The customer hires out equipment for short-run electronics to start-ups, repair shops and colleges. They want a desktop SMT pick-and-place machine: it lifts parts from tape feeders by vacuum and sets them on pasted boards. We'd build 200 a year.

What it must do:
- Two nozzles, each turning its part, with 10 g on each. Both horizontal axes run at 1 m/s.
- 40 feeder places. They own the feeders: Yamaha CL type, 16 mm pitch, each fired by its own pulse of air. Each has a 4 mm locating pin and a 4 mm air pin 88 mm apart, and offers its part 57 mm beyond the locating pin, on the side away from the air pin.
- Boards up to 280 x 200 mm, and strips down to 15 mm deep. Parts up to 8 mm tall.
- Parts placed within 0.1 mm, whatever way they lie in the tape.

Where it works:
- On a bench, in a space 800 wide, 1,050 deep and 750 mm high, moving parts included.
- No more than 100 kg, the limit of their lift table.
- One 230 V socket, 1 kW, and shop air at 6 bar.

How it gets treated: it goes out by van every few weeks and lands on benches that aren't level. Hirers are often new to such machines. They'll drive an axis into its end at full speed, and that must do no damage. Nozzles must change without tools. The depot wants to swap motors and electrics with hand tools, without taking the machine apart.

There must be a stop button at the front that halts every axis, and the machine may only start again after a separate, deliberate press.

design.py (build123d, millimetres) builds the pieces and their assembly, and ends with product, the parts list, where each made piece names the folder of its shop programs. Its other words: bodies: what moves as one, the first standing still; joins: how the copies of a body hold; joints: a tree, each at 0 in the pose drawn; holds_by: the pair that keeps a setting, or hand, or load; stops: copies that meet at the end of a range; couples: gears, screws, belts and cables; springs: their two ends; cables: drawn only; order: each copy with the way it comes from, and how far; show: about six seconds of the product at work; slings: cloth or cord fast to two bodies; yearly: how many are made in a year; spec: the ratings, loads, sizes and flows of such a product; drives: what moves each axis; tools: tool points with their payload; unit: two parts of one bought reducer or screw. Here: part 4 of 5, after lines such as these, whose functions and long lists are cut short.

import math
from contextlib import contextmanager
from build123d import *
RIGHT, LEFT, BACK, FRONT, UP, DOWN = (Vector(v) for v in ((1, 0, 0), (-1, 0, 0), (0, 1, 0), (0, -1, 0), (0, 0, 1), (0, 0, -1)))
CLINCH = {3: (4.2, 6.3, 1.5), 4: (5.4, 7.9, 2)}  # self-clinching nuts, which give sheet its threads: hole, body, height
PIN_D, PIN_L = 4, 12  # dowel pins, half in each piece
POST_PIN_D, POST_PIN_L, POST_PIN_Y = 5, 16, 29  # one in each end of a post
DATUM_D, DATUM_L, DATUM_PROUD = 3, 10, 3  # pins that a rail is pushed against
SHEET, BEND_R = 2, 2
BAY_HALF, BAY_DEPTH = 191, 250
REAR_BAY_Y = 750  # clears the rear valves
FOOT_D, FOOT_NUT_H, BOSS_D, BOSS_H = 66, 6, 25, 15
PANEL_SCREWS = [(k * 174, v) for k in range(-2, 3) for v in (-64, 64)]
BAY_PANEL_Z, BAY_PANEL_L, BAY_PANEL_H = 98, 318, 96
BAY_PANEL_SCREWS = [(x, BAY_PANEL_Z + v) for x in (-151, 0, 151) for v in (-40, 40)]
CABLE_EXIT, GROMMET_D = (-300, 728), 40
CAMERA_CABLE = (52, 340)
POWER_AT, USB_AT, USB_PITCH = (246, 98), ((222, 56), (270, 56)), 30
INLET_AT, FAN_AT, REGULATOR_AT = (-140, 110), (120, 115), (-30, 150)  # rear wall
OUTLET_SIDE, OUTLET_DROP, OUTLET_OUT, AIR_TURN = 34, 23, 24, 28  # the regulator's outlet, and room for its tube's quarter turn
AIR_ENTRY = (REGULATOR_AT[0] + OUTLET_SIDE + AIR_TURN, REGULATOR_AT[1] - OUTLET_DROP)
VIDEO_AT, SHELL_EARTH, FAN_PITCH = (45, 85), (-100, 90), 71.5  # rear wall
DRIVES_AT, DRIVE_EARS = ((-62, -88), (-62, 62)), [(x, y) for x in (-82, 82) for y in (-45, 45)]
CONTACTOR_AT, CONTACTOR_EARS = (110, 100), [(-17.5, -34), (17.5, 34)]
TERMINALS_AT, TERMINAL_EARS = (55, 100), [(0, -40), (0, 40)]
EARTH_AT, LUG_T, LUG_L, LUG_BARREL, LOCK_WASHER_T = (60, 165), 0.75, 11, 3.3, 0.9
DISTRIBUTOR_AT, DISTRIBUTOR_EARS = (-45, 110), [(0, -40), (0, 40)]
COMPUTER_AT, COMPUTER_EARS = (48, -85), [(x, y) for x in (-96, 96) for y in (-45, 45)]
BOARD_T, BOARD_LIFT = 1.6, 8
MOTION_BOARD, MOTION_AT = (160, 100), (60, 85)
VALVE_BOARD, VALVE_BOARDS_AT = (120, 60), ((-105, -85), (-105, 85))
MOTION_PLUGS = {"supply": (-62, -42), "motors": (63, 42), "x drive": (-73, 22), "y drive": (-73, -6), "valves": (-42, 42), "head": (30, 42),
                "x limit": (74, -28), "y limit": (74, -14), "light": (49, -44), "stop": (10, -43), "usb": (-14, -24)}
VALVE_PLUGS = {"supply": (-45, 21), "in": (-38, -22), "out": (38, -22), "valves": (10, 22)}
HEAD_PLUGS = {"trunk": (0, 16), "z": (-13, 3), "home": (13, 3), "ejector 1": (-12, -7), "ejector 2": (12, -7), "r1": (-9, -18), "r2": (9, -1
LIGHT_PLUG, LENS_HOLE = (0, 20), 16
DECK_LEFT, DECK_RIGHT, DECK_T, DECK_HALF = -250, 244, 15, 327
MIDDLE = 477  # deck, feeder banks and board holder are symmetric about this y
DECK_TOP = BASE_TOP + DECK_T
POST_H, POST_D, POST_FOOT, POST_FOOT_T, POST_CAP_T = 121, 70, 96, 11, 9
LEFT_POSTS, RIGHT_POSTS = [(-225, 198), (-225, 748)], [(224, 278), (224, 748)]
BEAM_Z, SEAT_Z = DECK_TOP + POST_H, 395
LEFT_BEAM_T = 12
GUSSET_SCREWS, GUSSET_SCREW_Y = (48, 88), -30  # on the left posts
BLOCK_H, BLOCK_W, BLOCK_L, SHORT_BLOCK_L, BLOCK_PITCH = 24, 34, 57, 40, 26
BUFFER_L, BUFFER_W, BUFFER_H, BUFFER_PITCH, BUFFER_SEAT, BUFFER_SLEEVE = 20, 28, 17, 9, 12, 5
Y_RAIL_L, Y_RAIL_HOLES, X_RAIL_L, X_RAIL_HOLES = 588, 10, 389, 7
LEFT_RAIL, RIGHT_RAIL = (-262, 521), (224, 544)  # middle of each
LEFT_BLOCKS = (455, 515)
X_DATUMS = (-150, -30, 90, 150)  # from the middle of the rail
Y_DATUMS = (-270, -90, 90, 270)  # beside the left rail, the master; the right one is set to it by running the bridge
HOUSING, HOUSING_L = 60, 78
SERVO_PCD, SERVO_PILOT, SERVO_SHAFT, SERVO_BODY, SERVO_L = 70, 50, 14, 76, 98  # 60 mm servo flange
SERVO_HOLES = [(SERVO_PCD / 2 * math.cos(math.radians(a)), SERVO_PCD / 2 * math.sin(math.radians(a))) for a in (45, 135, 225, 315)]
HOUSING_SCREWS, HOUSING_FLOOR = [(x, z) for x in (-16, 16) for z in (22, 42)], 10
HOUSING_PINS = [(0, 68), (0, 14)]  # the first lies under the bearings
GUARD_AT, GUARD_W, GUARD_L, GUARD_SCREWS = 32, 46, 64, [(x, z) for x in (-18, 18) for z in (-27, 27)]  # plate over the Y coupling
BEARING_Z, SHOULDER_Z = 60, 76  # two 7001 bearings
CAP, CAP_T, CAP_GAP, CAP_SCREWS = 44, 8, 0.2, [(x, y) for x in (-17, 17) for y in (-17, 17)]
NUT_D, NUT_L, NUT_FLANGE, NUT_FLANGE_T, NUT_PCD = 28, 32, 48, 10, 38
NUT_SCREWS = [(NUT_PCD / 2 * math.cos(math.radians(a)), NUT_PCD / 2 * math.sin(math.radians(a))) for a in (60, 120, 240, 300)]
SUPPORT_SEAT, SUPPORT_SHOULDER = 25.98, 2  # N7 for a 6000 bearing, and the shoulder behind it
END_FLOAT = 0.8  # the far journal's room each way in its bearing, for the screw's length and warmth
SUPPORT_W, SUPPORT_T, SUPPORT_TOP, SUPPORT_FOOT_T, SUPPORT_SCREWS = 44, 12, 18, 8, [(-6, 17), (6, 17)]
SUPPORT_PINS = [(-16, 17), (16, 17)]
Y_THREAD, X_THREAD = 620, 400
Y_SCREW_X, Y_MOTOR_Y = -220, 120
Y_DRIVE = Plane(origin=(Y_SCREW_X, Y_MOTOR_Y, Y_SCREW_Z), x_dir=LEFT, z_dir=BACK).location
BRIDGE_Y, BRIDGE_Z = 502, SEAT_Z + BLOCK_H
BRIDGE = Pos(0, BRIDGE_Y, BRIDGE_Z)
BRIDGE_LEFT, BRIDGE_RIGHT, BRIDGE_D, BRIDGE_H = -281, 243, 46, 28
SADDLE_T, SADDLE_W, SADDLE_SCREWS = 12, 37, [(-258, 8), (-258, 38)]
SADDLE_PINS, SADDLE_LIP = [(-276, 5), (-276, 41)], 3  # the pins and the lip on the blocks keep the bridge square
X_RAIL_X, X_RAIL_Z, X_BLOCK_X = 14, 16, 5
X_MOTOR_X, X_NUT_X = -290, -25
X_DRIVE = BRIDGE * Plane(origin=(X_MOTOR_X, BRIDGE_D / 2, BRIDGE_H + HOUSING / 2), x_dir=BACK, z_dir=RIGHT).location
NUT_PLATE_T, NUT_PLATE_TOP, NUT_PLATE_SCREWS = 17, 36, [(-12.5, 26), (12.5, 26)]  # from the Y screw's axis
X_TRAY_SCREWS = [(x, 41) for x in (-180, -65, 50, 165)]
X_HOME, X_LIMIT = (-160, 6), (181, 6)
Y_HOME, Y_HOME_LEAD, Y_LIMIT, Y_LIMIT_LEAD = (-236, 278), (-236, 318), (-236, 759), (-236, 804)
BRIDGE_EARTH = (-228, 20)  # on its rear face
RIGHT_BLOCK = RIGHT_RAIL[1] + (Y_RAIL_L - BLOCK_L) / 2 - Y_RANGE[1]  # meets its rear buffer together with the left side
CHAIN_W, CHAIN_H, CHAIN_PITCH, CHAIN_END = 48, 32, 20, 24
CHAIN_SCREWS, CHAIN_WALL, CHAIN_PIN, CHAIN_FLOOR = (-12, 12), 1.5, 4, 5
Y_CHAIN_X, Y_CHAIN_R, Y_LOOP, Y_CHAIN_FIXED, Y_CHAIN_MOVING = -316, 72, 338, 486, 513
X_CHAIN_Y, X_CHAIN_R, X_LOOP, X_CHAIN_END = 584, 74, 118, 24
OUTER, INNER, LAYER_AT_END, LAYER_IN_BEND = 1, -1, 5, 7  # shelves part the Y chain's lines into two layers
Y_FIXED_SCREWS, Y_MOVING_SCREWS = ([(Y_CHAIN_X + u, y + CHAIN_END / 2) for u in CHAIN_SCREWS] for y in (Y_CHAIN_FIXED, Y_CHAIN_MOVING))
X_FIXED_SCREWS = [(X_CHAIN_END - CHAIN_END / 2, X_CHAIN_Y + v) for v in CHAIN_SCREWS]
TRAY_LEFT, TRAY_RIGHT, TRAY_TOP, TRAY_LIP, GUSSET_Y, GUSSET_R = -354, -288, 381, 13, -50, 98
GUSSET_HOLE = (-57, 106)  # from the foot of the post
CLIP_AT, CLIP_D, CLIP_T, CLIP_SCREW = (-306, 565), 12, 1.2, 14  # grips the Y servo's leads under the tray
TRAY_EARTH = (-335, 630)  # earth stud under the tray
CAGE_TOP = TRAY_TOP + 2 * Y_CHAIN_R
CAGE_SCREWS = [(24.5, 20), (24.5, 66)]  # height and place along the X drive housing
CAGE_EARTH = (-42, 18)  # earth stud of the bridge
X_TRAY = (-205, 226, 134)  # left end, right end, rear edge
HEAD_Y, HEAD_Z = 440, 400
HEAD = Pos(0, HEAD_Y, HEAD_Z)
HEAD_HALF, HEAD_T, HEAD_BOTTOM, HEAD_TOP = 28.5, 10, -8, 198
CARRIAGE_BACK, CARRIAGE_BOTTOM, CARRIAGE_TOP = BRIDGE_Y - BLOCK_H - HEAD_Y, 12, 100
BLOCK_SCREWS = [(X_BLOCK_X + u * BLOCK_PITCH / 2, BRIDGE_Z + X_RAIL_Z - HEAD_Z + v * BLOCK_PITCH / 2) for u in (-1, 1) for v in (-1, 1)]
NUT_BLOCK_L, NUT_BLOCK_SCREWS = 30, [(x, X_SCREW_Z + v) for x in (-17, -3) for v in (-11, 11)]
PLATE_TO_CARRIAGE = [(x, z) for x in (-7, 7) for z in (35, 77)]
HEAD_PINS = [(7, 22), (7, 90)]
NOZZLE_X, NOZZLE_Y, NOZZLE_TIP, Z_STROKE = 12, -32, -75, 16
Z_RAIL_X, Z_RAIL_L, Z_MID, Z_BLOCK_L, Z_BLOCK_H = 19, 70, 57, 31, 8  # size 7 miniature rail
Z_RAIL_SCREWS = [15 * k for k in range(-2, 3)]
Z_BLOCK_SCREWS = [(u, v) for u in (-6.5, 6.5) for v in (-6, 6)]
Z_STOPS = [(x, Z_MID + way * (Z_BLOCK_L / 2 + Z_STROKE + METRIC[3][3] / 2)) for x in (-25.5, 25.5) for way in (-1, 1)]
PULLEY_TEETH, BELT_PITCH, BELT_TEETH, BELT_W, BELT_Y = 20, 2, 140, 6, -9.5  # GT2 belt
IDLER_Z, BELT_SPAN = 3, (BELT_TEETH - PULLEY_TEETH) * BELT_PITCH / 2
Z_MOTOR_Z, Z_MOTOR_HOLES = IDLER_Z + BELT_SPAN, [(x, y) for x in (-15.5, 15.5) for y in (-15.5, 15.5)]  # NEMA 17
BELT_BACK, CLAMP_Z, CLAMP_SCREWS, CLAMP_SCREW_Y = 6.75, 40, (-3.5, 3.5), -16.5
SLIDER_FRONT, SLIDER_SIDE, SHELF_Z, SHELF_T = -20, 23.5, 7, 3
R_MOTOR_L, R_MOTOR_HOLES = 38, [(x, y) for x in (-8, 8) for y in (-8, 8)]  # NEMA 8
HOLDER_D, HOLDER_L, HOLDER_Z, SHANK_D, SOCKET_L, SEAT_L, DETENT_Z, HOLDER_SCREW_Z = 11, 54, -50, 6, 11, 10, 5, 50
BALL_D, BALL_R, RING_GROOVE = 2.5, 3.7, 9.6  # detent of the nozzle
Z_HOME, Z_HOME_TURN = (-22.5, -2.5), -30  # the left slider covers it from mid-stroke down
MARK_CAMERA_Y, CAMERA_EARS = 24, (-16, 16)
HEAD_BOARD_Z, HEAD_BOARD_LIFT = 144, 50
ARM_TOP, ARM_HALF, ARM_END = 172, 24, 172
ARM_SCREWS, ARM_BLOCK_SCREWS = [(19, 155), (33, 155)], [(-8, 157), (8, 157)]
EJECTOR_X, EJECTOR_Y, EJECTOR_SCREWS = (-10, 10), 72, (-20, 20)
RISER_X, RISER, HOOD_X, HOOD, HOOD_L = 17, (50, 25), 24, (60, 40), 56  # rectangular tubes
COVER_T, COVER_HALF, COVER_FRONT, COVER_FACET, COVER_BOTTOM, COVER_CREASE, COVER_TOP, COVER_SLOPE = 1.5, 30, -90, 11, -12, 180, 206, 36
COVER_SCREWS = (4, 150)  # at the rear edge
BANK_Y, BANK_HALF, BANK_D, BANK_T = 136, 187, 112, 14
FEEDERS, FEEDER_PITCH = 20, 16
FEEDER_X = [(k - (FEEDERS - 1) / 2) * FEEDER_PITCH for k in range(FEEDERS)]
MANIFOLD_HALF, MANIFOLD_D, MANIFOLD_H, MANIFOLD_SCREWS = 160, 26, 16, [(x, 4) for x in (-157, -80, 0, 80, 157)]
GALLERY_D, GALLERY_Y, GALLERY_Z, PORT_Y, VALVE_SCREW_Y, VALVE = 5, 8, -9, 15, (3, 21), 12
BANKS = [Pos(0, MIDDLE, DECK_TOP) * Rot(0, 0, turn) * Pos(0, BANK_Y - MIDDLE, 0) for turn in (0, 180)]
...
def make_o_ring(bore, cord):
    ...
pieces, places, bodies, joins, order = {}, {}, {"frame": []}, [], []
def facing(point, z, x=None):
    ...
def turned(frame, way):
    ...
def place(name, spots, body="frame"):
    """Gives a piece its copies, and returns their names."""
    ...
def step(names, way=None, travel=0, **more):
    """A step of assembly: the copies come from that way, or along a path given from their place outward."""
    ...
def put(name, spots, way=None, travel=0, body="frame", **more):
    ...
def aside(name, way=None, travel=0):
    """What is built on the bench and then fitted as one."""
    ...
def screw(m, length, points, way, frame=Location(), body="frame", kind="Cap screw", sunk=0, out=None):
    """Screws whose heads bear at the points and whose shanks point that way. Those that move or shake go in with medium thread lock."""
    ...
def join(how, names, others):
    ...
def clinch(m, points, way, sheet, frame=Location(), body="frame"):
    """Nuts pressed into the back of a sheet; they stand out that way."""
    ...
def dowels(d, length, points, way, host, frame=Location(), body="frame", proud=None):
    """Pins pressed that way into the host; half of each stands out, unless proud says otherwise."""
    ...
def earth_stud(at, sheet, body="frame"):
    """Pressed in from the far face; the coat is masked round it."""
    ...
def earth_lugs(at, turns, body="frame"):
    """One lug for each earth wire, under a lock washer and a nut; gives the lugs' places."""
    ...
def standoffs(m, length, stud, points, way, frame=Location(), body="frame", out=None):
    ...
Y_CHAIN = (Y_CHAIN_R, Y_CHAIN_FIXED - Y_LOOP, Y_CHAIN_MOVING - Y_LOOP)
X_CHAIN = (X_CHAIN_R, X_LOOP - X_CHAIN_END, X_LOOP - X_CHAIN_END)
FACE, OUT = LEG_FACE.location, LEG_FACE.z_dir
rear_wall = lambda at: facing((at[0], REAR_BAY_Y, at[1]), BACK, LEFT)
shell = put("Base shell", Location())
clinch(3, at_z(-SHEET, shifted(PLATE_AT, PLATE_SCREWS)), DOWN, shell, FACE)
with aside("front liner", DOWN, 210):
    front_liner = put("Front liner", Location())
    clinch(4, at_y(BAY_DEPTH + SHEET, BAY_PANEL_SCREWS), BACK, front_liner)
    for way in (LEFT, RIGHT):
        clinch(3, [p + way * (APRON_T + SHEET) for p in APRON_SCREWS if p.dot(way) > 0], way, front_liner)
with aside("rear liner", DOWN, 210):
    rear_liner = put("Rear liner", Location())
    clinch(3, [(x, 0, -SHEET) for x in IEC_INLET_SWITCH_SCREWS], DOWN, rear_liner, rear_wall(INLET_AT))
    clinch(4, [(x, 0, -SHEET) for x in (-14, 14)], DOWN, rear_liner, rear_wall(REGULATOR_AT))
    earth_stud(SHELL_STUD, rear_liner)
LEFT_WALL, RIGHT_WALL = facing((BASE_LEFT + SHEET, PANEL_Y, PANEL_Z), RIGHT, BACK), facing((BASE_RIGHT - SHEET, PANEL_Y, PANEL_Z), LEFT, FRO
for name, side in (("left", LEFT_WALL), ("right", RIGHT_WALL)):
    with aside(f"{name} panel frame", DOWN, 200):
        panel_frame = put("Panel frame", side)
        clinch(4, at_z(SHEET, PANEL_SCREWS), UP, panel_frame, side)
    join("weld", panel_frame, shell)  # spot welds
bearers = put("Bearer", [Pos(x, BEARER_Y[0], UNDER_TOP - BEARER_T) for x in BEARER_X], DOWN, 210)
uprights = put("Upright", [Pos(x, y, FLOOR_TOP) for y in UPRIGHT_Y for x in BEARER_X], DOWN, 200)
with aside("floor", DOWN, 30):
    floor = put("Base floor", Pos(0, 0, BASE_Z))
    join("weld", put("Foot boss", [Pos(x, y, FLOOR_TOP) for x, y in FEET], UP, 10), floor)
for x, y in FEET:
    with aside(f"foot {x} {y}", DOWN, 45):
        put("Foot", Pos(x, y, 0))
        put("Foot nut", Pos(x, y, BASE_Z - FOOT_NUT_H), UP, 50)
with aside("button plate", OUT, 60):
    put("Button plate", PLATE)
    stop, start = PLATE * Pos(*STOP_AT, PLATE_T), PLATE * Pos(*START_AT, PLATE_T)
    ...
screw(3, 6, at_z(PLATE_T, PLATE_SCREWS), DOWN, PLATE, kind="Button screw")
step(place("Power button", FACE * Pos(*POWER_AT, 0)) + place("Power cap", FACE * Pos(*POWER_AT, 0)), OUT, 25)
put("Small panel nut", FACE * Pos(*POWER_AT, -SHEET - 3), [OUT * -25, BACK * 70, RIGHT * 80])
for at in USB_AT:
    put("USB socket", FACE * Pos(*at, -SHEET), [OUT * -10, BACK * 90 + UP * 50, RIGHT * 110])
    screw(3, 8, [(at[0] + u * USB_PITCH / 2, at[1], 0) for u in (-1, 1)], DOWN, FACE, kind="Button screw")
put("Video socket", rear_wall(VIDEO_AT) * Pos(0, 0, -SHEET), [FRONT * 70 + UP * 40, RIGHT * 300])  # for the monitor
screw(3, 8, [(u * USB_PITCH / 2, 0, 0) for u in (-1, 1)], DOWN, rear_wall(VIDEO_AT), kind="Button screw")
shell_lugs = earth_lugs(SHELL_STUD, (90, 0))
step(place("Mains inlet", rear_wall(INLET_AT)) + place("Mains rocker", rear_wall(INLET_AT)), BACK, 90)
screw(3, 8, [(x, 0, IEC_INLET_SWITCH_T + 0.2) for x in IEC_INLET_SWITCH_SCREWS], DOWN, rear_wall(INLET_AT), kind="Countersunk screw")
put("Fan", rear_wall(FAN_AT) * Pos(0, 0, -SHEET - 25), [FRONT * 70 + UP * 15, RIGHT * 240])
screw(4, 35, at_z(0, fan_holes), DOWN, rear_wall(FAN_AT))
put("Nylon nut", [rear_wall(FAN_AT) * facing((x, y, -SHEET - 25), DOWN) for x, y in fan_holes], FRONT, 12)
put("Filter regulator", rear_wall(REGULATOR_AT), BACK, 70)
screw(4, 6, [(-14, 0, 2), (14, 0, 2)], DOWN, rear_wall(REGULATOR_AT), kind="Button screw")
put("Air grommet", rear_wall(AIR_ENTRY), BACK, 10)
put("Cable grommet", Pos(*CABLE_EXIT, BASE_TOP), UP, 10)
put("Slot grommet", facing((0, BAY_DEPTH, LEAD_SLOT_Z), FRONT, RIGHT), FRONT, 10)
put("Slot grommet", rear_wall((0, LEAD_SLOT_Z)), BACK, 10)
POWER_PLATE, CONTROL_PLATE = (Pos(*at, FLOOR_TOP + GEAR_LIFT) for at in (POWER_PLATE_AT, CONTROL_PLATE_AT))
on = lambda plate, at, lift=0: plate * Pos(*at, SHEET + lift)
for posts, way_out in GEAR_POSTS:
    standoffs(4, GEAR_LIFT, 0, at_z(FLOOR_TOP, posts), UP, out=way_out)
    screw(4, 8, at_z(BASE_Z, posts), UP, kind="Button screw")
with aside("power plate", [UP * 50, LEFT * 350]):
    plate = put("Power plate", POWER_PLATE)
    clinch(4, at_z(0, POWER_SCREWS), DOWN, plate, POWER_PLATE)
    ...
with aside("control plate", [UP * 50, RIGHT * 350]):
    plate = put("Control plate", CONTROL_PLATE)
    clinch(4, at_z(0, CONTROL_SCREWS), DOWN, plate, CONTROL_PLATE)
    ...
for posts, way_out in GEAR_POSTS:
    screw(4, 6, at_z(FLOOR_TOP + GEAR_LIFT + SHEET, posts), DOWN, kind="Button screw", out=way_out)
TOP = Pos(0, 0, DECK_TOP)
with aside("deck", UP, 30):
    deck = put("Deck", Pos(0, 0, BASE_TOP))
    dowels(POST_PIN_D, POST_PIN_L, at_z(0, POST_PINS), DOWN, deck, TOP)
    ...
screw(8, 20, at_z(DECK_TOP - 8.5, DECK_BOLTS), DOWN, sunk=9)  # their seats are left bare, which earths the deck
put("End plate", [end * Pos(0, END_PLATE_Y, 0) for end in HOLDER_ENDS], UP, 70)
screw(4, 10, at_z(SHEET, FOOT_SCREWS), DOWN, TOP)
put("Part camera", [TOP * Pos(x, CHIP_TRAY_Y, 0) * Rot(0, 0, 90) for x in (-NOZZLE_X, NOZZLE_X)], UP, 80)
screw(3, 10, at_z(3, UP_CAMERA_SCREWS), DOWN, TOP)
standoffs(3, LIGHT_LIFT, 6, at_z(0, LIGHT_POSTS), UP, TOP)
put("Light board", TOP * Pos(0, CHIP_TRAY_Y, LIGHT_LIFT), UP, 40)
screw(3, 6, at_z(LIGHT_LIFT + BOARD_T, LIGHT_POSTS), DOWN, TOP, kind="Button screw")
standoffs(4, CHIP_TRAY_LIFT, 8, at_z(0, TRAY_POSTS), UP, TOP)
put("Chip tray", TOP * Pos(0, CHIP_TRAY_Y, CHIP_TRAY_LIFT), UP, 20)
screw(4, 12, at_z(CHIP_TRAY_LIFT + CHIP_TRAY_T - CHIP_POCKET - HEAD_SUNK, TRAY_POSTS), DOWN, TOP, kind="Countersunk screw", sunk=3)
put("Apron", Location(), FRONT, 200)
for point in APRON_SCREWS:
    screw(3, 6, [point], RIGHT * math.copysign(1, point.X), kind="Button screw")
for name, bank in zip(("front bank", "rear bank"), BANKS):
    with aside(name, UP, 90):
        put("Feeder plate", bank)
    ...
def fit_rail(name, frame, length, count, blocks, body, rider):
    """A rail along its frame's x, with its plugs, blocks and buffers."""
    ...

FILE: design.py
def fit_screw(axis, drive, nut_z, mount, mount_at, bed, body, rider):
    """Housing, fixed bearings, screw and nut, lock nut and coupling."""
    rotor, along, up = f"{axis.lower()} screw", turned(drive, UP), turned(drive, BACK)
    dowels(PIN_D, PIN_L, at_y(-HOUSING / 2, HOUSING_PINS), FRONT, bed, drive, body)
    put("Drive housing", drive, up, 40, body)
    screw(5, 20, at_y(HOUSING_FLOOR - HOUSING / 2, HOUSING_SCREWS), FRONT, drive, body)
    inner = []
    for z in (BEARING_Z, BEARING_Z + 8):
        inner += step(place("Fixed inner ring", drive * Pos(0, 0, z), rotor) + place("Fixed outer ring", drive * Pos(0, 0, z), body), along, 25)[:1]
    put("Bearing cap", drive * Pos(0, 0, HOUSING_L + CAP_GAP), along, 10, body)
    screw(4, 16, at_z(HOUSING_L + CAP_GAP + CAP_T, CAP_SCREWS), DOWN, drive, body)
    with aside(f"{axis} screw", [along * 60, up * 120]):
        shaft = step(place(f"{axis} ball screw", drive, rotor) + place(f"{axis} ball nut", drive * Pos(0, 0, nut_z), rider))[:1]
        put(mount, mount_at, along, 360, rider)
        screw(4, 20, at_z(nut_z - NUT_FLANGE_T, NUT_SCREWS), UP, drive, rider)
    join("press", inner, shaft)
    put("Lock nut", drive, -along, 70, rotor)
    join("clamp", put("Coupling", drive, -along, 60, rotor), shaft)


def close_screw(axis, end, bed, body):
    """The floating end; its pins are driven through the foot."""
    rotor, along = f"{axis.lower()} screw", turned(end, UP)
    support = put("End support", end, along, 25, body)
    dowels(PIN_D, PIN_L, at_y(-HOUSING / 2, SUPPORT_PINS), FRONT, bed, end, body)
    screw(4, 16, at_y(SUPPORT_FOOT_T - HOUSING / 2, SUPPORT_SCREWS), FRONT, end, body)
    ring = end * Pos(0, 0, SUPPORT_SHOULDER)
    outer = step(place("Floating inner ring", ring, rotor) + place("Floating outer ring", ring, body), along, 30)[1]
    join("press", [outer], support)
    join("snap", put("Circlip", ring * Pos(0, 0, 8.05 + END_FLOAT), along, 20, rotor), [f"{axis} ball screw-1"])


def fit_servo(axis, drive, body, turn):
    rotor, along, motor = f"{axis.lower()} screw", turned(drive, UP), drive * Rot(0, 0, turn)
    shaft = step(place("Servo rotor", motor, rotor) + place("Servo", motor, body) + place("Encoder cap", motor, body), -along, 40)[:1]
    join("clamp", [f"Coupling-{len(places['Coupling'])}"], shaft)
    screw(5, 16, at_z(-7, SERVO_HOLES), UP, drive, body)


# Posts, beams and the Y drive
for side, posts, screws, pins in (("Left", LEFT_POSTS, POST_SCREWS[:8], POST_PINS[:2]), ("Right", RIGHT_POSTS, POST_SCREWS[8:], POST_PINS[2:])):
    with aside(f"{side.lower()} frame", UP, 40):
        dowels(POST_PIN_D, POST_PIN_L, at_z(BEAM_Z, pins), UP, put(f"{side} beam", Pos(0, 0, BEAM_Z)))
        put(f"{side} post", [TOP * Pos(*at, 0) for at in posts], DOWN, 12)
        screw(5, 20, at_z(BEAM_Z - POST_CAP_T, screws), UP)
    screw(6, 20, at_z(POST_FOOT_T, screws), DOWN, TOP)
dowels(DATUM_D, DATUM_L, at_z(0, datum_pins(Y_DATUMS)), DOWN, ["Left beam-1"], LEFT_RAIL_AT, proud=DATUM_PROUD)
fit_rail("Y rail", LEFT_RAIL_AT, Y_RAIL_L, Y_RAIL_HOLES, [("Short block", y - LEFT_RAIL[1]) for y in LEFT_BLOCKS], "frame", "bridge")
fit_rail("Y rail", facing((*RIGHT_RAIL, SEAT_Z), UP, BACK), Y_RAIL_L, Y_RAIL_HOLES, [("Guide block", RIGHT_BLOCK - RIGHT_RAIL[1])], "frame", "bridge")
put("Home switch", [Pos(*at, BEAM_Z + LEFT_BEAM_T) for at in (Y_HOME, Y_LIMIT)], UP, 30)
screw(3, 10, at_z(BEAM_Z + LEFT_BEAM_T + 3, [Y_HOME, Y_LIMIT]), DOWN, kind="Button screw")
Y_NUT = Y_DRIVE * Pos(0, 0, BRIDGE_Y - NUT_PLATE_T - Y_MOTOR_Y)
fit_screw("Y", Y_DRIVE, BRIDGE_Y - NUT_PLATE_T - Y_MOTOR_Y, "Nut plate", Y_NUT, ["Left beam-1"], "frame", "bridge")
close_screw("Y", Y_END, ["Left beam-1"], "frame")
fit_servo("Y", Y_DRIVE, "frame", 0)
GUARD = Y_DRIVE * facing((0, HOUSING / 2, GUARD_AT), BACK, RIGHT)
put("Coupling guard", GUARD, UP, 10)
screw(3, 8, at_z(SHEET, GUARD_SCREWS), DOWN, GUARD)
with aside("Y chain tray", LEFT, 60):
    tray = put("Y tray", Pos(0, 0, TRAY_TOP))
    clinch(4, at_z(TRAY_TOP - SHEET, Y_FIXED_SCREWS), DOWN, tray)
    join("weld", put("Gusset", [TOP * Pos(DECK_LEFT, y + GUSSET_Y, 0) for _, y in LEFT_POSTS], DOWN, 20), tray)
    CLIP = facing((*CLIP_AT, TRAY_TOP - SHEET), DOWN, LEFT)
    clinch(4, [(CLIP_SCREW, 0, -SHEET)], DOWN, tray, CLIP)
    put("Cable clip", CLIP, DOWN, 10)
    screw(4, 8, [(CLIP_SCREW, 0, 2 * CLIP_T)], DOWN, CLIP, kind="Button screw")
    TRAY_STUD = facing((*TRAY_EARTH, TRAY_TOP - SHEET), DOWN, BACK)
    earth_stud(TRAY_STUD, tray)
    tray_lugs = earth_lugs(TRAY_STUD, (0,))
screw(4, 10, [(DECK_LEFT - SHEET, y + GUSSET_SCREW_Y, z) for _, y in LEFT_POSTS for z in GUSSET_SCREWS], RIGHT, TOP, kind="Button screw")

# Bridge and the X drive
put("Saddle", BRIDGE, UP, 30, "bridge")
screw(4, 12, at_z(SADDLE_T - 4.5, SADDLE_TO_BLOCKS), DOWN, BRIDGE, "bridge", sunk=5)
with aside("bridge", UP, 60):
    bridge = put("Bridge", BRIDGE, body="bridge")
    dowels(PIN_D, PIN_L, at_z(SADDLE_T, SADDLE_PINS), UP, bridge, BRIDGE, "bridge")
    dowels(DATUM_D, DATUM_L, at_z(0, datum_pins(X_DATUMS)), DOWN, bridge, BRIDGE * X_RAIL_AT, "bridge", DATUM_PROUD)
    fit_rail("X rail", BRIDGE * X_RAIL_AT, X_RAIL_L, X_RAIL_HOLES, [("Guide block", X_BLOCK_X - X_RAIL_X)], "bridge", "head")
    BOND = BRIDGE * facing(at_y(BRIDGE_D, [BRIDGE_EARTH])[0], BACK, LEFT)  # the anodising is masked under the lug
    put("Earth lug", BOND, BACK, 10, "bridge")
    put("Lock washer", BOND * Pos(0, 0, LUG_T), BACK, 10, "bridge")
    screw(4, 10, [(0, 0, LUG_T + LOCK_WASHER_T)], DOWN, BOND, "bridge")
screw(5, 20, at_z(BRIDGE_H - 6, SADDLE_SCREWS), DOWN, BRIDGE, "bridge", sunk=6)
screw(4, 25, at_z(BRIDGE_H - 7, BRIDGE_TO_BLOCK), DOWN, BRIDGE, "bridge", sunk=7)
screw(5, 30, at_z(0, NUT_PLATE_SCREWS), UP, Y_NUT, "bridge")
X_TRAY_TOP = BRIDGE_Z + BRIDGE_H + SHEET
put("X tray", BRIDGE * Pos(0, 0, BRIDGE_H), UP, 20, "bridge")
screw(3, 8, at_z(BRIDGE_H + SHEET, X_TRAY_SCREWS), DOWN, BRIDGE, "bridge", "Button screw")  # the coat is masked under their heads, which earths the tray
put("Home switch", [BRIDGE * Pos(*at, BRIDGE_H) * Rot(0, 0, 90) for at in (X_HOME, X_LIMIT)], UP, 20, "bridge")
screw(3, 8, at_z(BRIDGE_H + 3, [X_HOME, X_LIMIT]), DOWN, BRIDGE, "bridge", "Button screw")
fit_screw("X", X_DRIVE, X_NUT_X - X_MOTOR_X, "Nut block", HEAD, bridge, "bridge", "head")
close_screw("X", X_END, bridge, "bridge")
fit_servo("X", X_DRIVE, "bridge", 90)
CAGE = Pos(X_MOTOR_X, X_DRIVE.position.Y, CAGE_TOP)
with aside("chain cage", UP, 40):
    cage = put("Chain cage", CAGE, body="bridge")
    clinch(4, at_z(CAGE_TOP - SHEET, Y_MOVING_SCREWS), DOWN, cage, body="bridge")
    earth_stud(CAGE * Pos(*CAGE_EARTH, 0), cage, "bridge")
    bridge_lugs = earth_lugs(CAGE * Pos(*CAGE_EARTH, 0), (90, 0), "bridge")
for way in (LEFT, RIGHT):
    screw(3, 6, at_x(-way.X * (HOUSING / 2 + SHEET), CAGE_SCREWS), way, X_DRIVE, "bridge", "Button screw")

# Head
with aside("carriage", FRONT, 30):
    dowels(PIN_D, PIN_L, at_y(HEAD_T, HEAD_PINS), BACK, put("Head carriage", HEAD, body="head"), HEAD, "head")
    put("Mark camera", HEAD * facing((0, MARK_CAMERA_Y, CARRIAGE_BOTTOM), DOWN, RIGHT), DOWN, 10, "head")
    screw(3, 6, [(x, MARK_CAMERA_Y, CARRIAGE_BOTTOM - 3) for x in CAMERA_EARS], UP, HEAD, "head")
screw(4, 16, at_y(HEAD_T + 16, BLOCK_SCREWS), BACK, HEAD, "head", sunk=16)
screw(5, 25, at_y(HEAD_T + 16, NUT_BLOCK_SCREWS), BACK, HEAD, "head", sunk=16)
on_plate = lambda x, y, z, across=RIGHT: HEAD * facing((x, y, z), FRONT, across)
put("Head plate", HEAD, FRONT, 30, "head")
screw(4, 12, at_y(5, PLATE_TO_CARRIAGE), BACK, HEAD, "head", sunk=5)
with aside("Z motor", BACK, 30):
    step(place("Z motor", on_plate(0, HEAD_T, Z_MOTOR_Z), "head") + place("Z rotor", on_plate(0, HEAD_T, Z_MOTOR_Z), "z motor"))
    put("Pulley", on_plate(0, BELT_Y, Z_MOTOR_Z), FRONT, 25, "z motor")
    screw(3, 5, [(7, 0, -8)], LEFT, on_plate(0, BELT_Y, Z_MOTOR_Z), "z motor", "Set screw")
screw(3, 14, at_y(0, shifted((0, Z_MOTOR_Z), Z_MOTOR_HOLES)), BACK, HEAD, "head")
step(place("Idler hub", on_plate(0, BELT_Y, IDLER_Z), "head") + place("Idler", on_plate(0, BELT_Y, IDLER_Z), "z idler"), FRONT, 20)
screw(3, 25, [(0, BELT_Y - 5.5, IDLER_Z)], BACK, HEAD, "head")
put("Z belt", on_plate(0, BELT_Y, IDLER_Z), body="head", in_place="wound")  # endless: slipped over both wheels while the motor is slack
z_stops, Z_SWITCH = [], on_plate(Z_HOME[0], 0, Z_HOME[1]) * Rot(0, 0, Z_HOME_TURN)
for side, name, n in ((-1, "Left slider", 1), (1, "Right slider", 2)):
    lift, spin, rail, out = f"slider {n}", f"nozzle {n}", on_plate(side * Z_RAIL_X, 0, Z_MID, UP), RIGHT * side
    put("Z rail", rail, FRONT, 20, "head")
    screw(2, 6, [(u, 0, 2.5) for u in Z_RAIL_SCREWS], DOWN, rail, "head", sunk=3)
    put("Z block", rail, DOWN, 70, lift)
    z_stops += screw(3, 6, at_y(0, Z_STOPS[2 * n - 2:2 * n]), BACK, HEAD, "head")
    if side < 0:
        put("Home switch", Z_SWITCH, FRONT, 20, "head")
        screw(3, 10, [(0, 0, 3)], DOWN, Z_SWITCH, "head", "Button screw")
    put(name, HEAD, FRONT, 30, lift)
    screw(2, 12, [(side * (Z_RAIL_X + v), SLIDER_FRONT + 2, Z_MID + u) for u, v in Z_BLOCK_SCREWS], BACK, HEAD, lift, sunk=2)
    put("Belt clamp", HEAD * facing((side * BELT_BACK, CLAMP_SCREW_Y, CLAMP_Z), -out, UP * side), FRONT, 20, lift)
    screw(2.5, 20, [(side * SLIDER_SIDE, CLAMP_SCREW_Y, CLAMP_Z + v) for v in CLAMP_SCREWS], -out, HEAD, lift)
    motor, holder = HEAD * facing((side * NOZZLE_X, NOZZLE_Y, SHELF_Z + SHELF_T), DOWN, RIGHT), HEAD * Pos(side * NOZZLE_X, NOZZLE_Y, HOLDER_Z)
    step(place("R motor", motor, lift) + place("R rotor", motor, spin), UP, 25)
    screw(2, 6, at_z(SHELF_T, R_MOTOR_HOLES), DOWN, motor, lift)
    put("Swivel", motor * Pos(0, 0, -R_MOTOR_L - 2) * Rot(180, 0, 0), UP, 12, spin)
    with aside(f"spindle {n}", [DOWN * 12, out * 110, UP * 330]):
        put("Nozzle holder", holder, body=spin)
        put("Nozzle", holder, DOWN, 14, spin)
        for way in (LEFT, RIGHT):
            put("Detent ball", holder * Pos(way * BALL_R + UP * DETENT_Z), way, 8, spin)
        put("Detent ring", holder * Pos(0, 0, DETENT_Z), UP, 55, spin)
    screw(3, 3, [(0, -HOLDER_D / 2, HOLDER_SCREW_Z)], BACK, holder, spin, "Set screw")
with aside("chain arm", BACK, 40):
    put("Arm block", HEAD, body="head")
    with aside("arm channel", UP, 30):
        clinch(3, [(x, EJECTOR_Y + v, ARM_TOP - SHEET) for x in EJECTOR_X for v in EJECTOR_SCREWS], DOWN, put("Chain arm", HEAD, body="head"), HEAD, "head")
    for way in (LEFT, RIGHT):
        screw(4, 8, at_x(-way.X * ARM_HALF, ARM_SCREWS), way, HEAD, "head", "Button screw")
    put("Ejector", [HEAD * Pos(x, EJECTOR_Y, ARM_TOP) for x in EJECTOR_X], UP, 10, "head")
    screw(3, 25, [(x, EJECTOR_Y + v, ARM_TOP + 20) for x in EJECTOR_X for v in EJECTOR_SCREWS], DOWN, HEAD, "head")
screw(5, 20, at_y(0, ARM_BLOCK_SCREWS), BACK, HEAD, "head")
standoffs(3, HEAD_BOARD_LIFT, 6, at_y(0, HEAD_BOARD_POSTS), FRONT, HEAD, "head")
put("Head board", on_plate(0, -HEAD_BOARD_LIFT, HEAD_BOARD_Z), FRONT, 10, "head")
screw(3, 6, at_y(-HEAD_BOARD_LIFT - BOARD_T, HEAD_BOARD_POSTS), BACK, HEAD, "head", "Button screw")
put("Chain riser", HEAD * Pos(RISER_X, X_CHAIN_Y - HEAD_Y, ARM_TOP + RISER[1] / 2), UP, 40, "head")
for p in HOOD_SCREWS:
    put("Riser sleeve", HEAD * Pos(*p, ARM_TOP + SHEET), BACK, HOOD_L, "head")
put("Chain hood", HEAD * Pos(HOOD_X, X_CHAIN_Y - HEAD_Y, ARM_TOP + RISER[1] + HOOD[1] / 2), UP, 20, "head")
put("Chain hood", Pos(HOOD_X, X_CHAIN_Y, X_TRAY_TOP + HOOD[1] / 2), [UP * 15, BACK * 90], 0, "bridge")


def fit_chain(axis, at, radius, fixed, moving, body, rider):
    ends = place("Chain end", at * Pos(-fixed, -radius), body) + place("Chain end", at * Pos(-moving, radius), rider)
    links = place(f"{axis} chain", at, body)
    step(links + ends, turned(at, RIGHT), 420)
    join("snap", ends, links)


# Chains and covers
Y_CHAIN_AT = facing((Y_CHAIN_X, Y_LOOP, TRAY_TOP + CHAIN_H / 2 + Y_CHAIN_R), LEFT, FRONT)
X_CHAIN_AT = facing((X_LOOP, X_CHAIN_Y, X_TRAY_TOP + SHEET + CHAIN_H / 2 + X_CHAIN_R), FRONT, RIGHT)
fit_chain("X", X_CHAIN_AT, *X_CHAIN, "bridge", "head")
put("Nylon nut", [Pos(*p, X_TRAY_TOP + SHEET + CHAIN_FLOOR) for p in X_FIXED_SCREWS], LEFT, 30, "bridge")
screw(4, 16, at_z(X_TRAY_TOP - SHEET, X_FIXED_SCREWS), UP, body="bridge")
put("Nylon nut", [HEAD * Pos(*p, ARM_TOP + RISER[1] + SHEET + CHAIN_FLOOR) for p in HOOD_SCREWS], LEFT, 30, "head")
screw(4, 40, at_z(ARM_TOP - SHEET, HOOD_SCREWS), UP, HEAD, "head")
fit_chain("Y", Y_CHAIN_AT, *Y_CHAIN, "frame", "bridge")
screw(4, 10, at_z(TRAY_TOP + CHAIN_FLOOR, Y_FIXED_SCREWS), DOWN, kind="Button screw")

screw(4, 10, at_z(CAGE_TOP + CHAIN_FLOOR, Y_MOVING_SCREWS), DOWN, body="bridge", kind="Button screw")
with aside("head cover", FRONT, 110):
    join("weld", put("Head cover", HEAD, body="head"), put("Cover cap", HEAD, UP, 10, "head"))
for way in (LEFT, RIGHT):
    screw(3, 6, [(-way.X * COVER_HALF, HEAD_T / 2, z) for z in COVER_SCREWS], way, HEAD, "head", "Button screw")
for name, side, way in (("Left panel", LEFT_WALL, LEFT), ("Right panel", RIGHT_WALL, RIGHT)):
    put(name, side * Pos(0, 0, -SHEET), way, 20)
    screw(4, 6, at_z(-SHEET, PANEL_SCREWS), UP, side, kind="Button screw")
put("Bay panel", facing((0, BAY_DEPTH, BAY_PANEL_Z), FRONT, RIGHT), FRONT, 270)
screw(4, 6, at_y(BAY_DEPTH - SHEET, BAY_PANEL_SCREWS), BACK, kind="Button screw")


# ---------------------------------------------------------------- cables and tubes

def lead(d, finish, *way):
    """A cable along its way: a body's name, then points on that body. Corners are rounded."""
    marks, through = [], []
    for item in way:
        if isinstance(item, str):
            body = item
        else:
            marks.append((body, *(item if isinstance(item, list) else (Vector(item), None))))
    for k, (body, point, heading) in enumerate(marks):
        before, after = point - marks[max(k - 1, 0)][1], marks[min(k + 1, len(marks) - 1)][1] - point
        if heading is not None or k in (0, len(marks) - 1):
            through.append((body, point, (before + after).normalized() if heading is None else heading))
            continue
        reach = 5 * d * math.tan(math.radians(before.get_angle(after)) / 2)
        shares = [0.95 if j in (0, len(marks) - 1) or marks[j][2] is not None else 0.49 for j in (k - 1, k + 1)]
        reach = min(max(reach, d), shares[0] * before.length, shares[1] * after.length)
        through += [(body, point - before.normalized() * reach, before.normalized()), (body, point + after.normalized() * reach, after.normalized())]
    return {"d": d, "finish": finish, "through": [[body, [round(v, 2) for v in p], [round(v, 4) for v in heading]] for body, p, heading in through]}


def point(frame, x, y, z=0):
    return (frame * Pos(x, y, z)).position


def over(p, z):
    return Vector(tuple(p)[0], tuple(p)[1], z)


def hop(d, finish, a, b, z):
    """Up from one terminal, across at this height, and down to the other."""
    return lead(d, finish, "frame", a, over(a, z), over(b, z), b)


def in_chain(at, radius, fixed, moving, lane, layer, body, rider):
    """The way through a chain, in a lane beside its middle, and in the outer or inner layer if it has shelves."""
    mark = lambda x, y, heading: [point(at, x, y, lane), turned(at, RIGHT.rotate(Axis.Z, heading))]
    end, run = radius + layer * LAYER_AT_END, radius + layer * LAYER_IN_BEND
    bend = lambda turn: mark((run + 1.5) * math.sin(math.radians(turn)), -(run + 1.5) * math.cos(math.radians(turn)), turn)
    return [body, mark(-fixed - CHAIN_END, -end, 0), mark(-5, -run, 0), bend(45), rider, bend(135), mark(-5, run, 180), mark(-moving - CHAIN_END, end, 180)]


def to_grommet(start, u, v, z):
    """From a terminal in the base to a place under the grommet."""
    return ["frame", start, over(start, z), (CABLE_EXIT[0] + u, CABLE_EXIT[1] - 50, z), (CABLE_EXIT[0] + u, CABLE_EXIT[1] + v, z + 35)]


def to_bridge(start, lane, layer, v, z):
    """Through the grommet, along the Y tray and through the Y chain."""
    u, level = 0.65 * lane, TRAY_TOP + CHAIN_H / 2 - layer * LAYER_AT_END
    return [*to_grommet(start, u, v, z), (CABLE_EXIT[0] + u, CABLE_EXIT[1] + v, level), (Y_CHAIN_X + lane, Y_CHAIN_FIXED + 110, level),
            *in_chain(Y_CHAIN_AT, *Y_CHAIN, -lane, layer, "frame", "bridge")]


def past_chain(lane, layer, y):
    """Behind the Y chain's moving end."""
    return Y_CHAIN_X + lane, y, CAGE_TOP + CHAIN_H / 2 + layer * LAYER_AT_END


def to_head(start, lane, layer, v, z, x_lane):
    """On along the X tray and through the X chain."""
    y, level = X_CHAIN_Y + x_lane, X_TRAY_TOP + SHEET + CHAIN_H / 2
    return [*to_bridge(start, lane, layer, v, z), past_chain(lane, layer, y + 10), (X_TRAY[0] - 20, y, level), *in_chain(X_CHAIN_AT, *X_CHAIN, -x_lane, 0, "bridge", "head")]


def under_tray(start, u, w, z, v=-11):
    """Through the grommet and the hole of the rear gusset."""
    level = GUSSET_HOLE[1] + DECK_TOP + w
    return [*to_grommet(start, u, v, z), (CABLE_EXIT[0] + u, CABLE_EXIT[1] + v, level), (DECK_LEFT + GUSSET_HOLE[0] + u + 4, LEFT_POSTS[1][1] - 120, level)]


def into_switch(at, hole):
    """Up through the left beam to a switch on it."""
    level, rise = BEAM_Z + LEFT_BEAM_T + 3.5, (hole[0], hole[1] + 3)
    return [over(rise, BEAM_Z - 18), over(rise, level), (at[0], at[1] + 20, level)]


BLACK_LEAD, GREY_LEAD, ORANGE_LEAD, EARTH, TUBE = "black rubber", "#8a8c90 plastic", "#f0702c plastic", "#7cb81c plastic", "#55585c plastic"
PLUG_H = 9
motion = lambda name, z=PLUG_H: point(on(CONTROL_PLATE, MOTION_AT, BOARD_LIFT), *MOTION_PLUGS[name], z)
valve_board = lambda n, name, u=0, v=0: point(on(CONTROL_PLATE, VALVE_BOARDS_AT[n], BOARD_LIFT) * Rot(0, 0, 90) * Pos(u, v, 0), *VALVE_PLUGS[name], PLUG_H)
head_board = lambda name, z=PLUG_H: point(on_plate(0, -HEAD_BOARD_LIFT, HEAD_BOARD_Z), *HEAD_PLUGS[name], z)
drive = lambda n, v: point(on(POWER_PLATE, DRIVES_AT[n]), 62, v, 42)
computer = lambda v: point(on(CONTROL_PLATE, COMPUTER_AT), 77, v, 46)
contactor = lambda u, v: point(on(POWER_PLATE, CONTACTOR_AT), u, v, 57)
terminal = lambda v: point(on(POWER_PLATE, TERMINALS_AT), 0, v, 18)
air_port = lambda v: point(on(CONTROL_PLATE, DISTRIBUTOR_AT), 0, v, 18)
rail_24 = lambda k, z: [point(supply, 74, 16.25 - 9.5 * k, 19), point(supply, 102, 16.25 - 9.5 * k, 19), point(supply, 102, 16.25 - 9.5 * k, z)]
into_lug = lambda lug, rise: [point(lug, LUG_L + 15, 0, rise), point(lug, LUG_L + 15, 0, LUG_BARREL / 2), point(lug, LUG_L - 1, 0, LUG_BARREL / 2)]
in_head = lambda *points: ["head", *seen(HEAD, points)]
SLOTS = (BAY_DEPTH - BANK_Y, 2 * MIDDLE - BANK_Y - REAR_BAY_Y)  # from each bank to the slot in its liner

# Supply rails
#   230 V, 10 A: fused inlet - terminal strip - 24 V supply, and through the contactor to both servo drives (2.8 A each, 8.4 A peak).
#   Earth: studs of their own on the rear wall, the power plate, the Y tray and the chain cage, and a link from the cage to the bridge.
#   24 V, 6.5 A: computer 1.7 A, motion board 0.5 A, fan 0.1 A; through the contactor's third pole, the steppers and the servo drives' inputs (2 A) and the valve boards (1 W a valve, four at once).
#   5 V, 1 A: the converter on the motion board, for its logic and the vacuum sensors. Each valve board makes its own; the cameras take theirs from USB.
# Drivers and inputs
#   X and Y servos: a drive each, with a power and an encoder cable. A 12-core cable from the motion board brings pulse, direction, servo-on, alarm reset and both limits, and takes back alarm and in-position.
#   Z, R1 and R2 steppers: three TMC2209 drivers (1.4 A; Z is set to 1.2, R to 0.6) on the motion board - trunk cable - head board - motor leads. The two sliders balance each other.
#   Ejector valves, vacuum sensors and Z home switch: head board - trunk cable. The camera light and the switches at both ends of X and Y: their plugs on the motion board, which hands each switch on to its drive.
#   Feeder valves: two leads each from the valve boards. Cameras, USB and video sockets and power button: the computer.
#   Stop button: one contact in series with the start button and the contactor's coil, which drops servos, steppers and valves; the controller reads that rail.
#   The other contact stops the pulses, disables the stepper drivers and takes servo-on away, so that the drives brake. The level axes need no holding brakes.
# A lead of 3 mm or more, and the fan's, light's, head's and switches' leads, hold all their cores in one sheath
cables = [
    # mains
    *[lead(2.5, colour, "frame", point(rear_wall(INLET_AT), u, 17.5, -30), point(rear_wall(INLET_AT), u, 17.5, -60), over(terminal(v), 125), terminal(v))
      for colour, u, v in (("#6b4423 plastic", 4, 28), ("#2050b0 plastic", -4, 20))],
    lead(2.5, EARTH, "frame", point(rear_wall(INLET_AT), 0, -11.5, -30), point(rear_wall(INLET_AT), 0, -11.5, -55), *into_lug(shell_lugs[0], 40)),
    lead(2.5, EARTH, "frame", *into_lug(shell_lugs[1], 40)[::-1], *into_lug(plate_lugs[0], 43)),
    *[lead(2.5, colour, "frame", *rail_24(k, 60), over(terminal(v), 107), terminal(v)) for colour, k, v in (("#6b4423 plastic", 0, -28), ("#2050b0 plastic", 1, -20), (EARTH, 2, -12))],
    lead(2.5, EARTH, "frame", terminal(12), over(terminal(12), 90), *into_lug(plate_lugs[1], 43)),
    lead(2.5, EARTH, *to_bridge(terminal(6), -6.5, OUTER, 1.5, 150), past_chain(-6.5, OUTER, 555), *into_lug(bridge_lugs[0], 20)),
    lead(2.5, EARTH, "bridge", *into_lug(bridge_lugs[1], 0)[:0:-1], point(bridge_lugs[1], LUG_L + 17, 27, 0), *into_lug(BOND, 22)),
    lead(2.5, EARTH, *under_tray(terminal(-6), -11.5, -6, 102, -8)[:-1], (DECK_LEFT + GUSSET_HOLE[0] - 5, TRAY_EARTH[1] + 50, GUSSET_HOLE[1] + DECK_TOP - 6), *into_lug(tray_lugs[0], 28)),
    hop(5, GREY_LEAD, terminal(0), contactor(-8, 20), 135),
    *[hop(5, GREY_LEAD, contactor(-15 + 10 * n, -20), drive(n, -50), 135 + 8 * n) for n in (0, 1)],
    # 24 V
    lead(4, BLACK_LEAD, "frame", *rail_24(3, 80), over(computer(-50), 127), computer(-50)),
    lead(4, BLACK_LEAD, "frame", *rail_24(4, 66), over(motion("supply"), 113), motion("supply")),
    lead(4, BLACK_LEAD, "frame", *rail_24(5, 85), over(contactor(15, -20), 132), contactor(15, -20)),
    lead(2.5, BLACK_LEAD, "frame", *rail_24(6, 55), (FAN_AT[0] - 60, REAR_BAY_Y - 60, 102), (FAN_AT[0] - 60, REAR_BAY_Y - 14, 102), (FAN_AT[0] - 40, REAR_BAY_Y - 14, 102)),
    *[hop(4, BLACK_LEAD, contactor(8 + 8 * n, 20), valve_board(n, "supply"), 140 + 6 * n) for n in (0, 1)],
    hop(4, BLACK_LEAD, contactor(16, 10), motion("motors"), 152),
    # stop circuit and front sockets
    *[lead(3, GREY_LEAD, "frame", point(button, u, 0, -deep), point(button, u, 0, -deep - 30), (x, 200, z), (x, 330, z), over(end, z), end)
      for button, u, deep, x, z, end in ((stop, -7, 46, -272, 160, contactor(-15, 8)), (start, 0, 30, -305, 166, contactor(-5, 8)), (stop, 7, 46, -256, 154, motion("stop")))],
    *[lead(4, BLACK_LEAD, "frame", point(FACE, *at, -deep), point(FACE, *at, -deep - 40), (250 + 8 * k, 250, 125), over(computer(-38 + 10 * k), 125), computer(-38 + 10 * k))
      for k, (at, deep) in enumerate(((USB_AT[0], 28), (POWER_AT, 20), (USB_AT[1], 28)))],
    # signals
    lead(5, BLACK_LEAD, "frame", *seen(rear_wall(VIDEO_AT), [(0, 0, -28), (0, 0, -55), (0, 100, -55)]), over(computer(42), 185), computer(42)),
    hop(4, BLACK_LEAD, computer(55), motion("usb", 4), 120),
    *[hop(6, GREY_LEAD, motion(name), drive(n, -25), 175 + 7 * n) for n, name in enumerate(("y drive", "x drive"))],
    hop(4, GREY_LEAD, motion("valves"), valve_board(1, "in"), 95),
    hop(4, GREY_LEAD, valve_board(1, "out"), valve_board(0, "in"), 88),
    *[lead(3.5, BLACK_LEAD, "frame", *at_z(DECK_TOP + z, [(x, CHIP_TRAY_Y + 11), (x, CHIP_TRAY_Y + 36), (CAMERA_CABLE[0] + u, CHIP_TRAY_Y + 36), (CAMERA_CABLE[0] + u, CAMERA_CABLE[1] + v)]),
           (CAMERA_CABLE[0] + u, CAMERA_CABLE[1] + v, 150), over(computer(w), 150), computer(w)) for x, z, u, v, w in ((-NOZZLE_X, 22, -2, -3, 10), (NOZZLE_X, 16, -3, 2, 0))],
    lead(2.5, BLACK_LEAD, "frame", point(TOP * Pos(0, CHIP_TRAY_Y, LIGHT_LIFT), *LIGHT_PLUG, PLUG_H), (CAMERA_CABLE[0] + 4, CAMERA_CABLE[1], DECK_TOP + LIGHT_LIFT + PLUG_H),
         (CAMERA_CABLE[0] + 4, CAMERA_CABLE[1], 165), over(motion("light"), 165), motion("light")),
    # Y servo and switches
    *[lead(d, BLACK_LEAD, *under_tray(drive(0, v), u, w, z), *[(CLIP_AT[0] + plug / -3, CLIP_AT[1] + along, TRAY_TOP - SHEET - CLIP_T - CLIP_D / 2) for along in (20, -20)],
           (DECK_LEFT + GUSSET_HOLE[0] + u + 4, LEFT_POSTS[0][1] + GUSSET_Y - 22, GUSSET_HOLE[1] + DECK_TOP + w),
           point(Y_DRIVE, plug + 14, -42 - w / 3, -32), point(Y_DRIVE, plug, -35, -SERVO_BODY + 16), point(Y_DRIVE, plug, -35, -SERVO_BODY))
      for d, v, u, w, z, plug in ((6.5, 15, 1, 9, 118, -9), (6, 45, -6.5, 3, 110, 9))],
    lead(3, BLACK_LEAD, *under_tray(motion("y home"), 7, -2, 147), *into_switch(Y_HOME, Y_HOME_LEAD)),
    lead(3, BLACK_LEAD, *to_grommet(motion("y limit"), 11, 4, 137), (CABLE_EXIT[0] + 11, CABLE_EXIT[1] + 4, 290), (DECK_LEFT - 14, Y_LIMIT_LEAD[1], 325), *into_switch(Y_LIMIT, Y_LIMIT_LEAD)),
    # X servo and switches
    *[lead(d, colour, *to_bridge(drive(1, v), lane, layer, row, z), past_chain(lane + 12, layer, back - 12), point(X_DRIVE, back - X_DRIVE.position.Y, plug, lane - 14),
           point(X_DRIVE, back - X_DRIVE.position.Y, plug, -85), point(X_DRIVE, face, plug, -85))
      for d, colour, v, lane, layer, row, z, back, plug, face in ((7, ORANGE_LEAD, 15, -13.5, OUTER, -2, 132, 598, 9, 41), (6, BLACK_LEAD, 45, -9, INNER, 7, 124, 606, -9, 38))],
    *[lead(3, BLACK_LEAD, *to_bridge(motion(name), lane, INNER, row, z), past_chain(lane, INNER, y),
           *seen(BRIDGE, at_z(BRIDGE_H + SHEET + 1.6, [*along, (at[0] - reach, along[-1][1]), (at[0] - reach, at[1]), (at[0] - 20, at[1])])))
      for name, at, lane, row, z, y, along, reach in (("x home", X_HOME, 12.5, 9, 142, 570, [(-220, 62)], 29), ("x limit", X_LIMIT, 8, 5.5, 178, 575, [(-222, 66), (-170, 66), (-140, 48)], 40))],
    # head: trunk, camera and air
    lead(8, BLACK_LEAD, *to_head(motion("head"), 0.5, INNER, 11, 156, -2), *in_head((-34, 142, 212), (-56, 112, 180), (-36, 72, 197), (0, 42, 201), (0, 8, 187), (0, -72, 187)), head_board("trunk", 16)),
    lead(4.5, GREY_LEAD, *to_head(computer(30), 10.5, OUTER, -3, 168, -11), *in_head((-26, 133, 215), (-31, 100, 140), (-31, MARK_CAMERA_Y, 140), (-31, MARK_CAMERA_Y, -4), (-11, MARK_CAMERA_Y, -4))),
    *[lead(4, TUBE, *to_head(air_port(v), lane, OUTER, row, z, x_lane), *in_head((-24, 144 + x_lane, 214), (-far, 132 + x_lane, 180), (-far + 8, y, ARM_TOP + 26), *inward))
      for v, lane, row, z, x_lane, far, y, inward in ((0, -1, -3, 163, 13, 54, EJECTOR_Y + 29, [(EJECTOR_X[0] - 4, EJECTOR_Y + 29, ARM_TOP + 26)]),
                                                      (12, 4.5, 0.5, 173, 7, 44, EJECTOR_Y + 38, [(-5, EJECTOR_Y + 38, ARM_TOP + 26), (EJECTOR_X[1] - 3, EJECTOR_Y + 31, ARM_TOP + 26)]))],
    lead(3.5, BLACK_LEAD, "head", head_board("z"), head_board("z", 20), *in_head((-12, -66, 190), (-12, 20, 190), (-30, 36, 186), (-28, 112, 168), (-20, 100, 112), (0, 80, Z_MOTOR_Z), (0, HEAD_T + 40, Z_MOTOR_Z))[1:]),
    lead(2.5, BLACK_LEAD, "head", head_board("home"), head_board("home", 18), *in_head((0, -68, 104), (0, -3.5, 104), (0, -3.5, 34))[1:], point(Z_SWITCH, 0, 20, 3.5)),
    *[cable for side, n in ((-1, 1), (1, 2)) for cable in (
        lead(2.5, BLACK_LEAD, "head", head_board(f"ejector {n}"), head_board(f"ejector {n}", 25), *in_head((side * 7, -70, 178), (side * 5, 20, 177.5), (side * 4, EJECTOR_Y - 34, 177.5))[1:]),
        lead(2.5, BLACK_LEAD, "head", head_board(f"r{n}"), head_board(f"r{n}", 22), [point(HEAD, side * 14, -72, 105), DOWN], f"slider {n}", [point(HEAD, side * NOZZLE_X, NOZZLE_Y - 10, 42), BACK]),
        lead(4, TUBE, *in_head((side * 10, EJECTOR_Y - 40, ARM_TOP + 10)), [point(HEAD, side * 10, -8, ARM_TOP + 10), FRONT], f"slider {n}", [point(HEAD, side * NOZZLE_X, NOZZLE_Y, 72), DOWN]))],
    # air and feeder valves
    lead(8, TUBE, "frame", point(rear_wall(REGULATOR_AT), -OUTLET_SIDE, -OUTLET_DROP, OUTLET_OUT), point(rear_wall(AIR_ENTRY), 0, 0, OUTLET_OUT), point(rear_wall(AIR_ENTRY), 0, 0, -60), over(air_port(26), AIR_ENTRY[1]), air_port(26)),
    *[lead(6, TUBE, "frame", *seen(bank, [(-MANIFOLD_HALF - 11, GALLERY_Y, GALLERY_Z - 14), (-MANIFOLD_HALF - 11, GALLERY_Y + 3, -48), (-33, slot - 30, -38), (-33, slot + 50, -38)]), over(air_port(v), 195), air_port(v))
      for bank, slot, v in zip(BANKS, SLOTS, (-26, -13))],
    *[lead(1.2, colour, "frame", *seen(bank, [(x + 2 * pole, 38, -22), (x + 2 * pole, 47, -22), (x / 6 + 3, slot - 10, pole - 35), (x / 6 + 3, slot + 25, pole - 35)]),
           over(valve_board(n, "valves", x * 2.54 / FEEDER_PITCH, 1.27 * pole), 190), valve_board(n, "valves", x * 2.54 / FEEDER_PITCH, 1.27 * pole))
      for n, (bank, slot) in enumerate(zip(BANKS, SLOTS)) for x in FEEDER_X for pole, colour in ((-1, BLACK_LEAD), (1, "red plastic"))],
]


def copies(name, shape):
    return [Compound.cast(shape.wrapped.Moved(spot.wrapped)) for spot in places[name]]


if __name__ == "__main__":
    assembly = Compound(children=[
        *copies("Base shell", make_base_shell()),  # Base shell
        *copies("Clinch nut M3", make_clinch_nut(3)),  # Clinch nut M3
        *copies("Front liner", make_front_liner()),  # Front liner
        *copies("Clinch nut M4", make_clinch_nut(4)),  # Clinch nut M4
        *copies("Rear liner", make_rear_liner()),  # Rear liner
        *copies("Earth stud", make_stud(4, 10)),  # Earth stud
        *copies("Panel frame", make_panel_frame()),  # Panel frame
        *copies("Bearer", make_bearer()),  # Bearer
        *copies("Upright", make_upright()),  # Upright
        *copies("Base floor", make_base_floor()),  # Base floor
        *copies("Foot boss", make_foot_boss()),  # Foot boss
        *copies("Foot", make_foot()),  # Foot
        *copies("Foot nut", make_nut(12, 18, FOOT_NUT_H)),  # Foot nut
        *copies("Button plate", make_button_plate()),  # Button plate
        *copies("Stop body", make_button_body(29.5, 9, 22, 24, 18)),  # Stop body
        *copies("Stop head", make_mushroom()),  # Stop head

        *copies("Start body", make_button_body(26, 5, 22, 30, 17)),  # Start body
        *copies("Start cap", make_button_cap(17, 5)),  # Start cap
        *copies("Panel nut", make_nut(22, 25, 3)),  # Panel nut
        *copies("Stop contacts", make_stop_contacts()),  # Stop contacts
        *copies("Power button", make_button_body(14, 2, 12, 20, 8)),  # Power button
        *copies("Power cap", make_button_cap(8, 2)),  # Power cap
        *copies("Small panel nut", make_nut(12, 14, 3)),  # Small panel nut
        *copies("USB socket", make_panel_socket(12.8)),  # USB socket
        *copies("Video socket", make_panel_socket(14)),  # Video socket
        *copies("Earth lug", make_earth_lug()),  # Earth lug
        *copies("Lock washer", make_lock_washer()),  # Lock washer
        *copies("Earth nut", make_nut(4, 7, 3.2)),  # Earth nut
        *copies("Mains inlet", make_iec_inlet_switch_inlet()),  # Mains inlet
        *copies("Mains rocker", make_iec_inlet_switch_rocker()),  # Mains rocker
        *copies("Fan", make_fan()),  # Fan
        *copies("Nylon nut", make_nylon_nut(4, 7, 5)),  # Nylon nut
        *copies("Filter regulator", make_regulator()),  # Filter regulator
        *copies("Air grommet", make_grommet(16, 12)),  # Air grommet
        *copies("Cable grommet", make_grommet(GROMMET_D, 32)),  # Cable grommet
        *copies("Slot grommet", make_slot_grommet()),  # Slot grommet
        *copies("Power plate", make_power_plate()),  # Power plate
        *copies("Power supply", make_power_supply_enclosed_supply()),  # Power supply
        *copies("Terminal cover", make_power_supply_enclosed_terminal_cover()),  # Terminal cover
        *copies("Washer", make_ring(3.2, 7, 0.5)),  # Washer
        *copies("Servo drive", make_cased_unit(150, 130, 42, DRIVE_EARS, 9)),  # Servo drive
        *copies("Contactor", make_cased_unit(45, 58, 57, CONTACTOR_EARS, 0)),  # Contactor
        *copies("Terminal strip", make_cased_unit(22, 70, 18, TERMINAL_EARS, 0)),  # Terminal strip
        *copies("Control plate", make_control_plate()),  # Control plate
        *copies("Clinch standoff", make_ring(3, CLINCH[3][0], SHEET + BOARD_LIFT)),  # Clinch standoff
        *copies("Computer", make_cased_unit(180, 130, 46, COMPUTER_EARS, 12)),  # Computer
        *copies("Air distributor", make_cased_unit(20, 68, 18, DISTRIBUTOR_EARS, 0)),  # Air distributor
        *copies("Motion board", make_motion_board()),  # Motion board
        *copies("Valve board", make_valve_board()),  # Valve board
        *copies("Deck", make_deck()),  # Deck
        *copies("End plate", make_end_plate()),  # End plate
        *copies("Rod support", make_rod_support()),  # Rod support
        *copies("Guide rod", make_guide_rod()),  # Guide rod
        *copies("Board rail", make_board_rail()),  # Board rail
        *copies("Sliding rail", make_sliding_rail()),  # Sliding rail
        *copies("Board jaw", make_board_jaw()),  # Board jaw
        *copies("Jaw spring", make_jaw_spring()),  # Jaw spring
        *copies("Spring keeper", make_spring_keeper()),  # Spring keeper
        *copies("Ball bush", make_ball_bush()),  # Ball bush
        *copies("Thumb screw", make_thumb_screw()),  # Thumb screw
        *copies("Part camera", make_camera(False)),  # Part camera
        *copies("Light board", make_light_board()),  # Light board
        *copies("Chip tray", make_chip_tray()),  # Chip tray
        *copies("Apron", make_apron()),  # Apron
        *copies("Feeder plate", make_feeder_plate()),  # Feeder plate
        *copies("Port seal", make_o_ring(3, 1)),  # Port seal
        *copies("Manifold", make_manifold()),  # Manifold
        *copies("Air fitting", make_push_in_elbow()),  # Air fitting
        *copies("Feeder valve", make_feeder_valve()),  # Feeder valve
        *copies("Valve core", make_valve_core()),  # Valve core
        *copies("Valve gasket", make_valve_gasket()),  # Valve gasket
        *copies("Left beam", make_left_beam()),  # Left beam
        *copies("Left post", make_left_post()),  # Left post
        *copies("Right beam", make_right_beam()),  # Right beam
        *copies("Right post", make_right_post()),  # Right post
        *copies("Y rail", make_rail(Y_RAIL_L, Y_RAIL_HOLES)),  # Y rail
        *copies("Rail plug", make_rail_plug()),  # Rail plug
        *copies("Short block", make_guide_block(SHORT_BLOCK_L, SHORT_HOLES)),  # Short block
        *copies("Buffer", make_buffer()),  # Buffer
        *copies("Buffer sleeve", make_ring(3.2, BUFFER_SLEEVE, BUFFER_SEAT)),  # Buffer sleeve
        *copies("Guide block", make_guide_block(BLOCK_L, LONG_HOLES)),  # Guide block
        *copies("Home switch", make_home_switch()),  # Home switch
        *copies("Drive housing", make_drive_housing()),  # Drive housing
        *copies("Fixed inner ring", make_ring(12, 17.1, 8)),  # Fixed inner ring
        *copies("Fixed outer ring", make_ring(17.2, 28, 8)),  # Fixed outer ring
        *copies("Bearing cap", make_bearing_cap()),  # Bearing cap
        *copies("Y ball screw", make_ball_screw(Y_THREAD)),  # Y ball screw
        *copies("Y ball nut", make_ball_nut()),  # Y ball nut
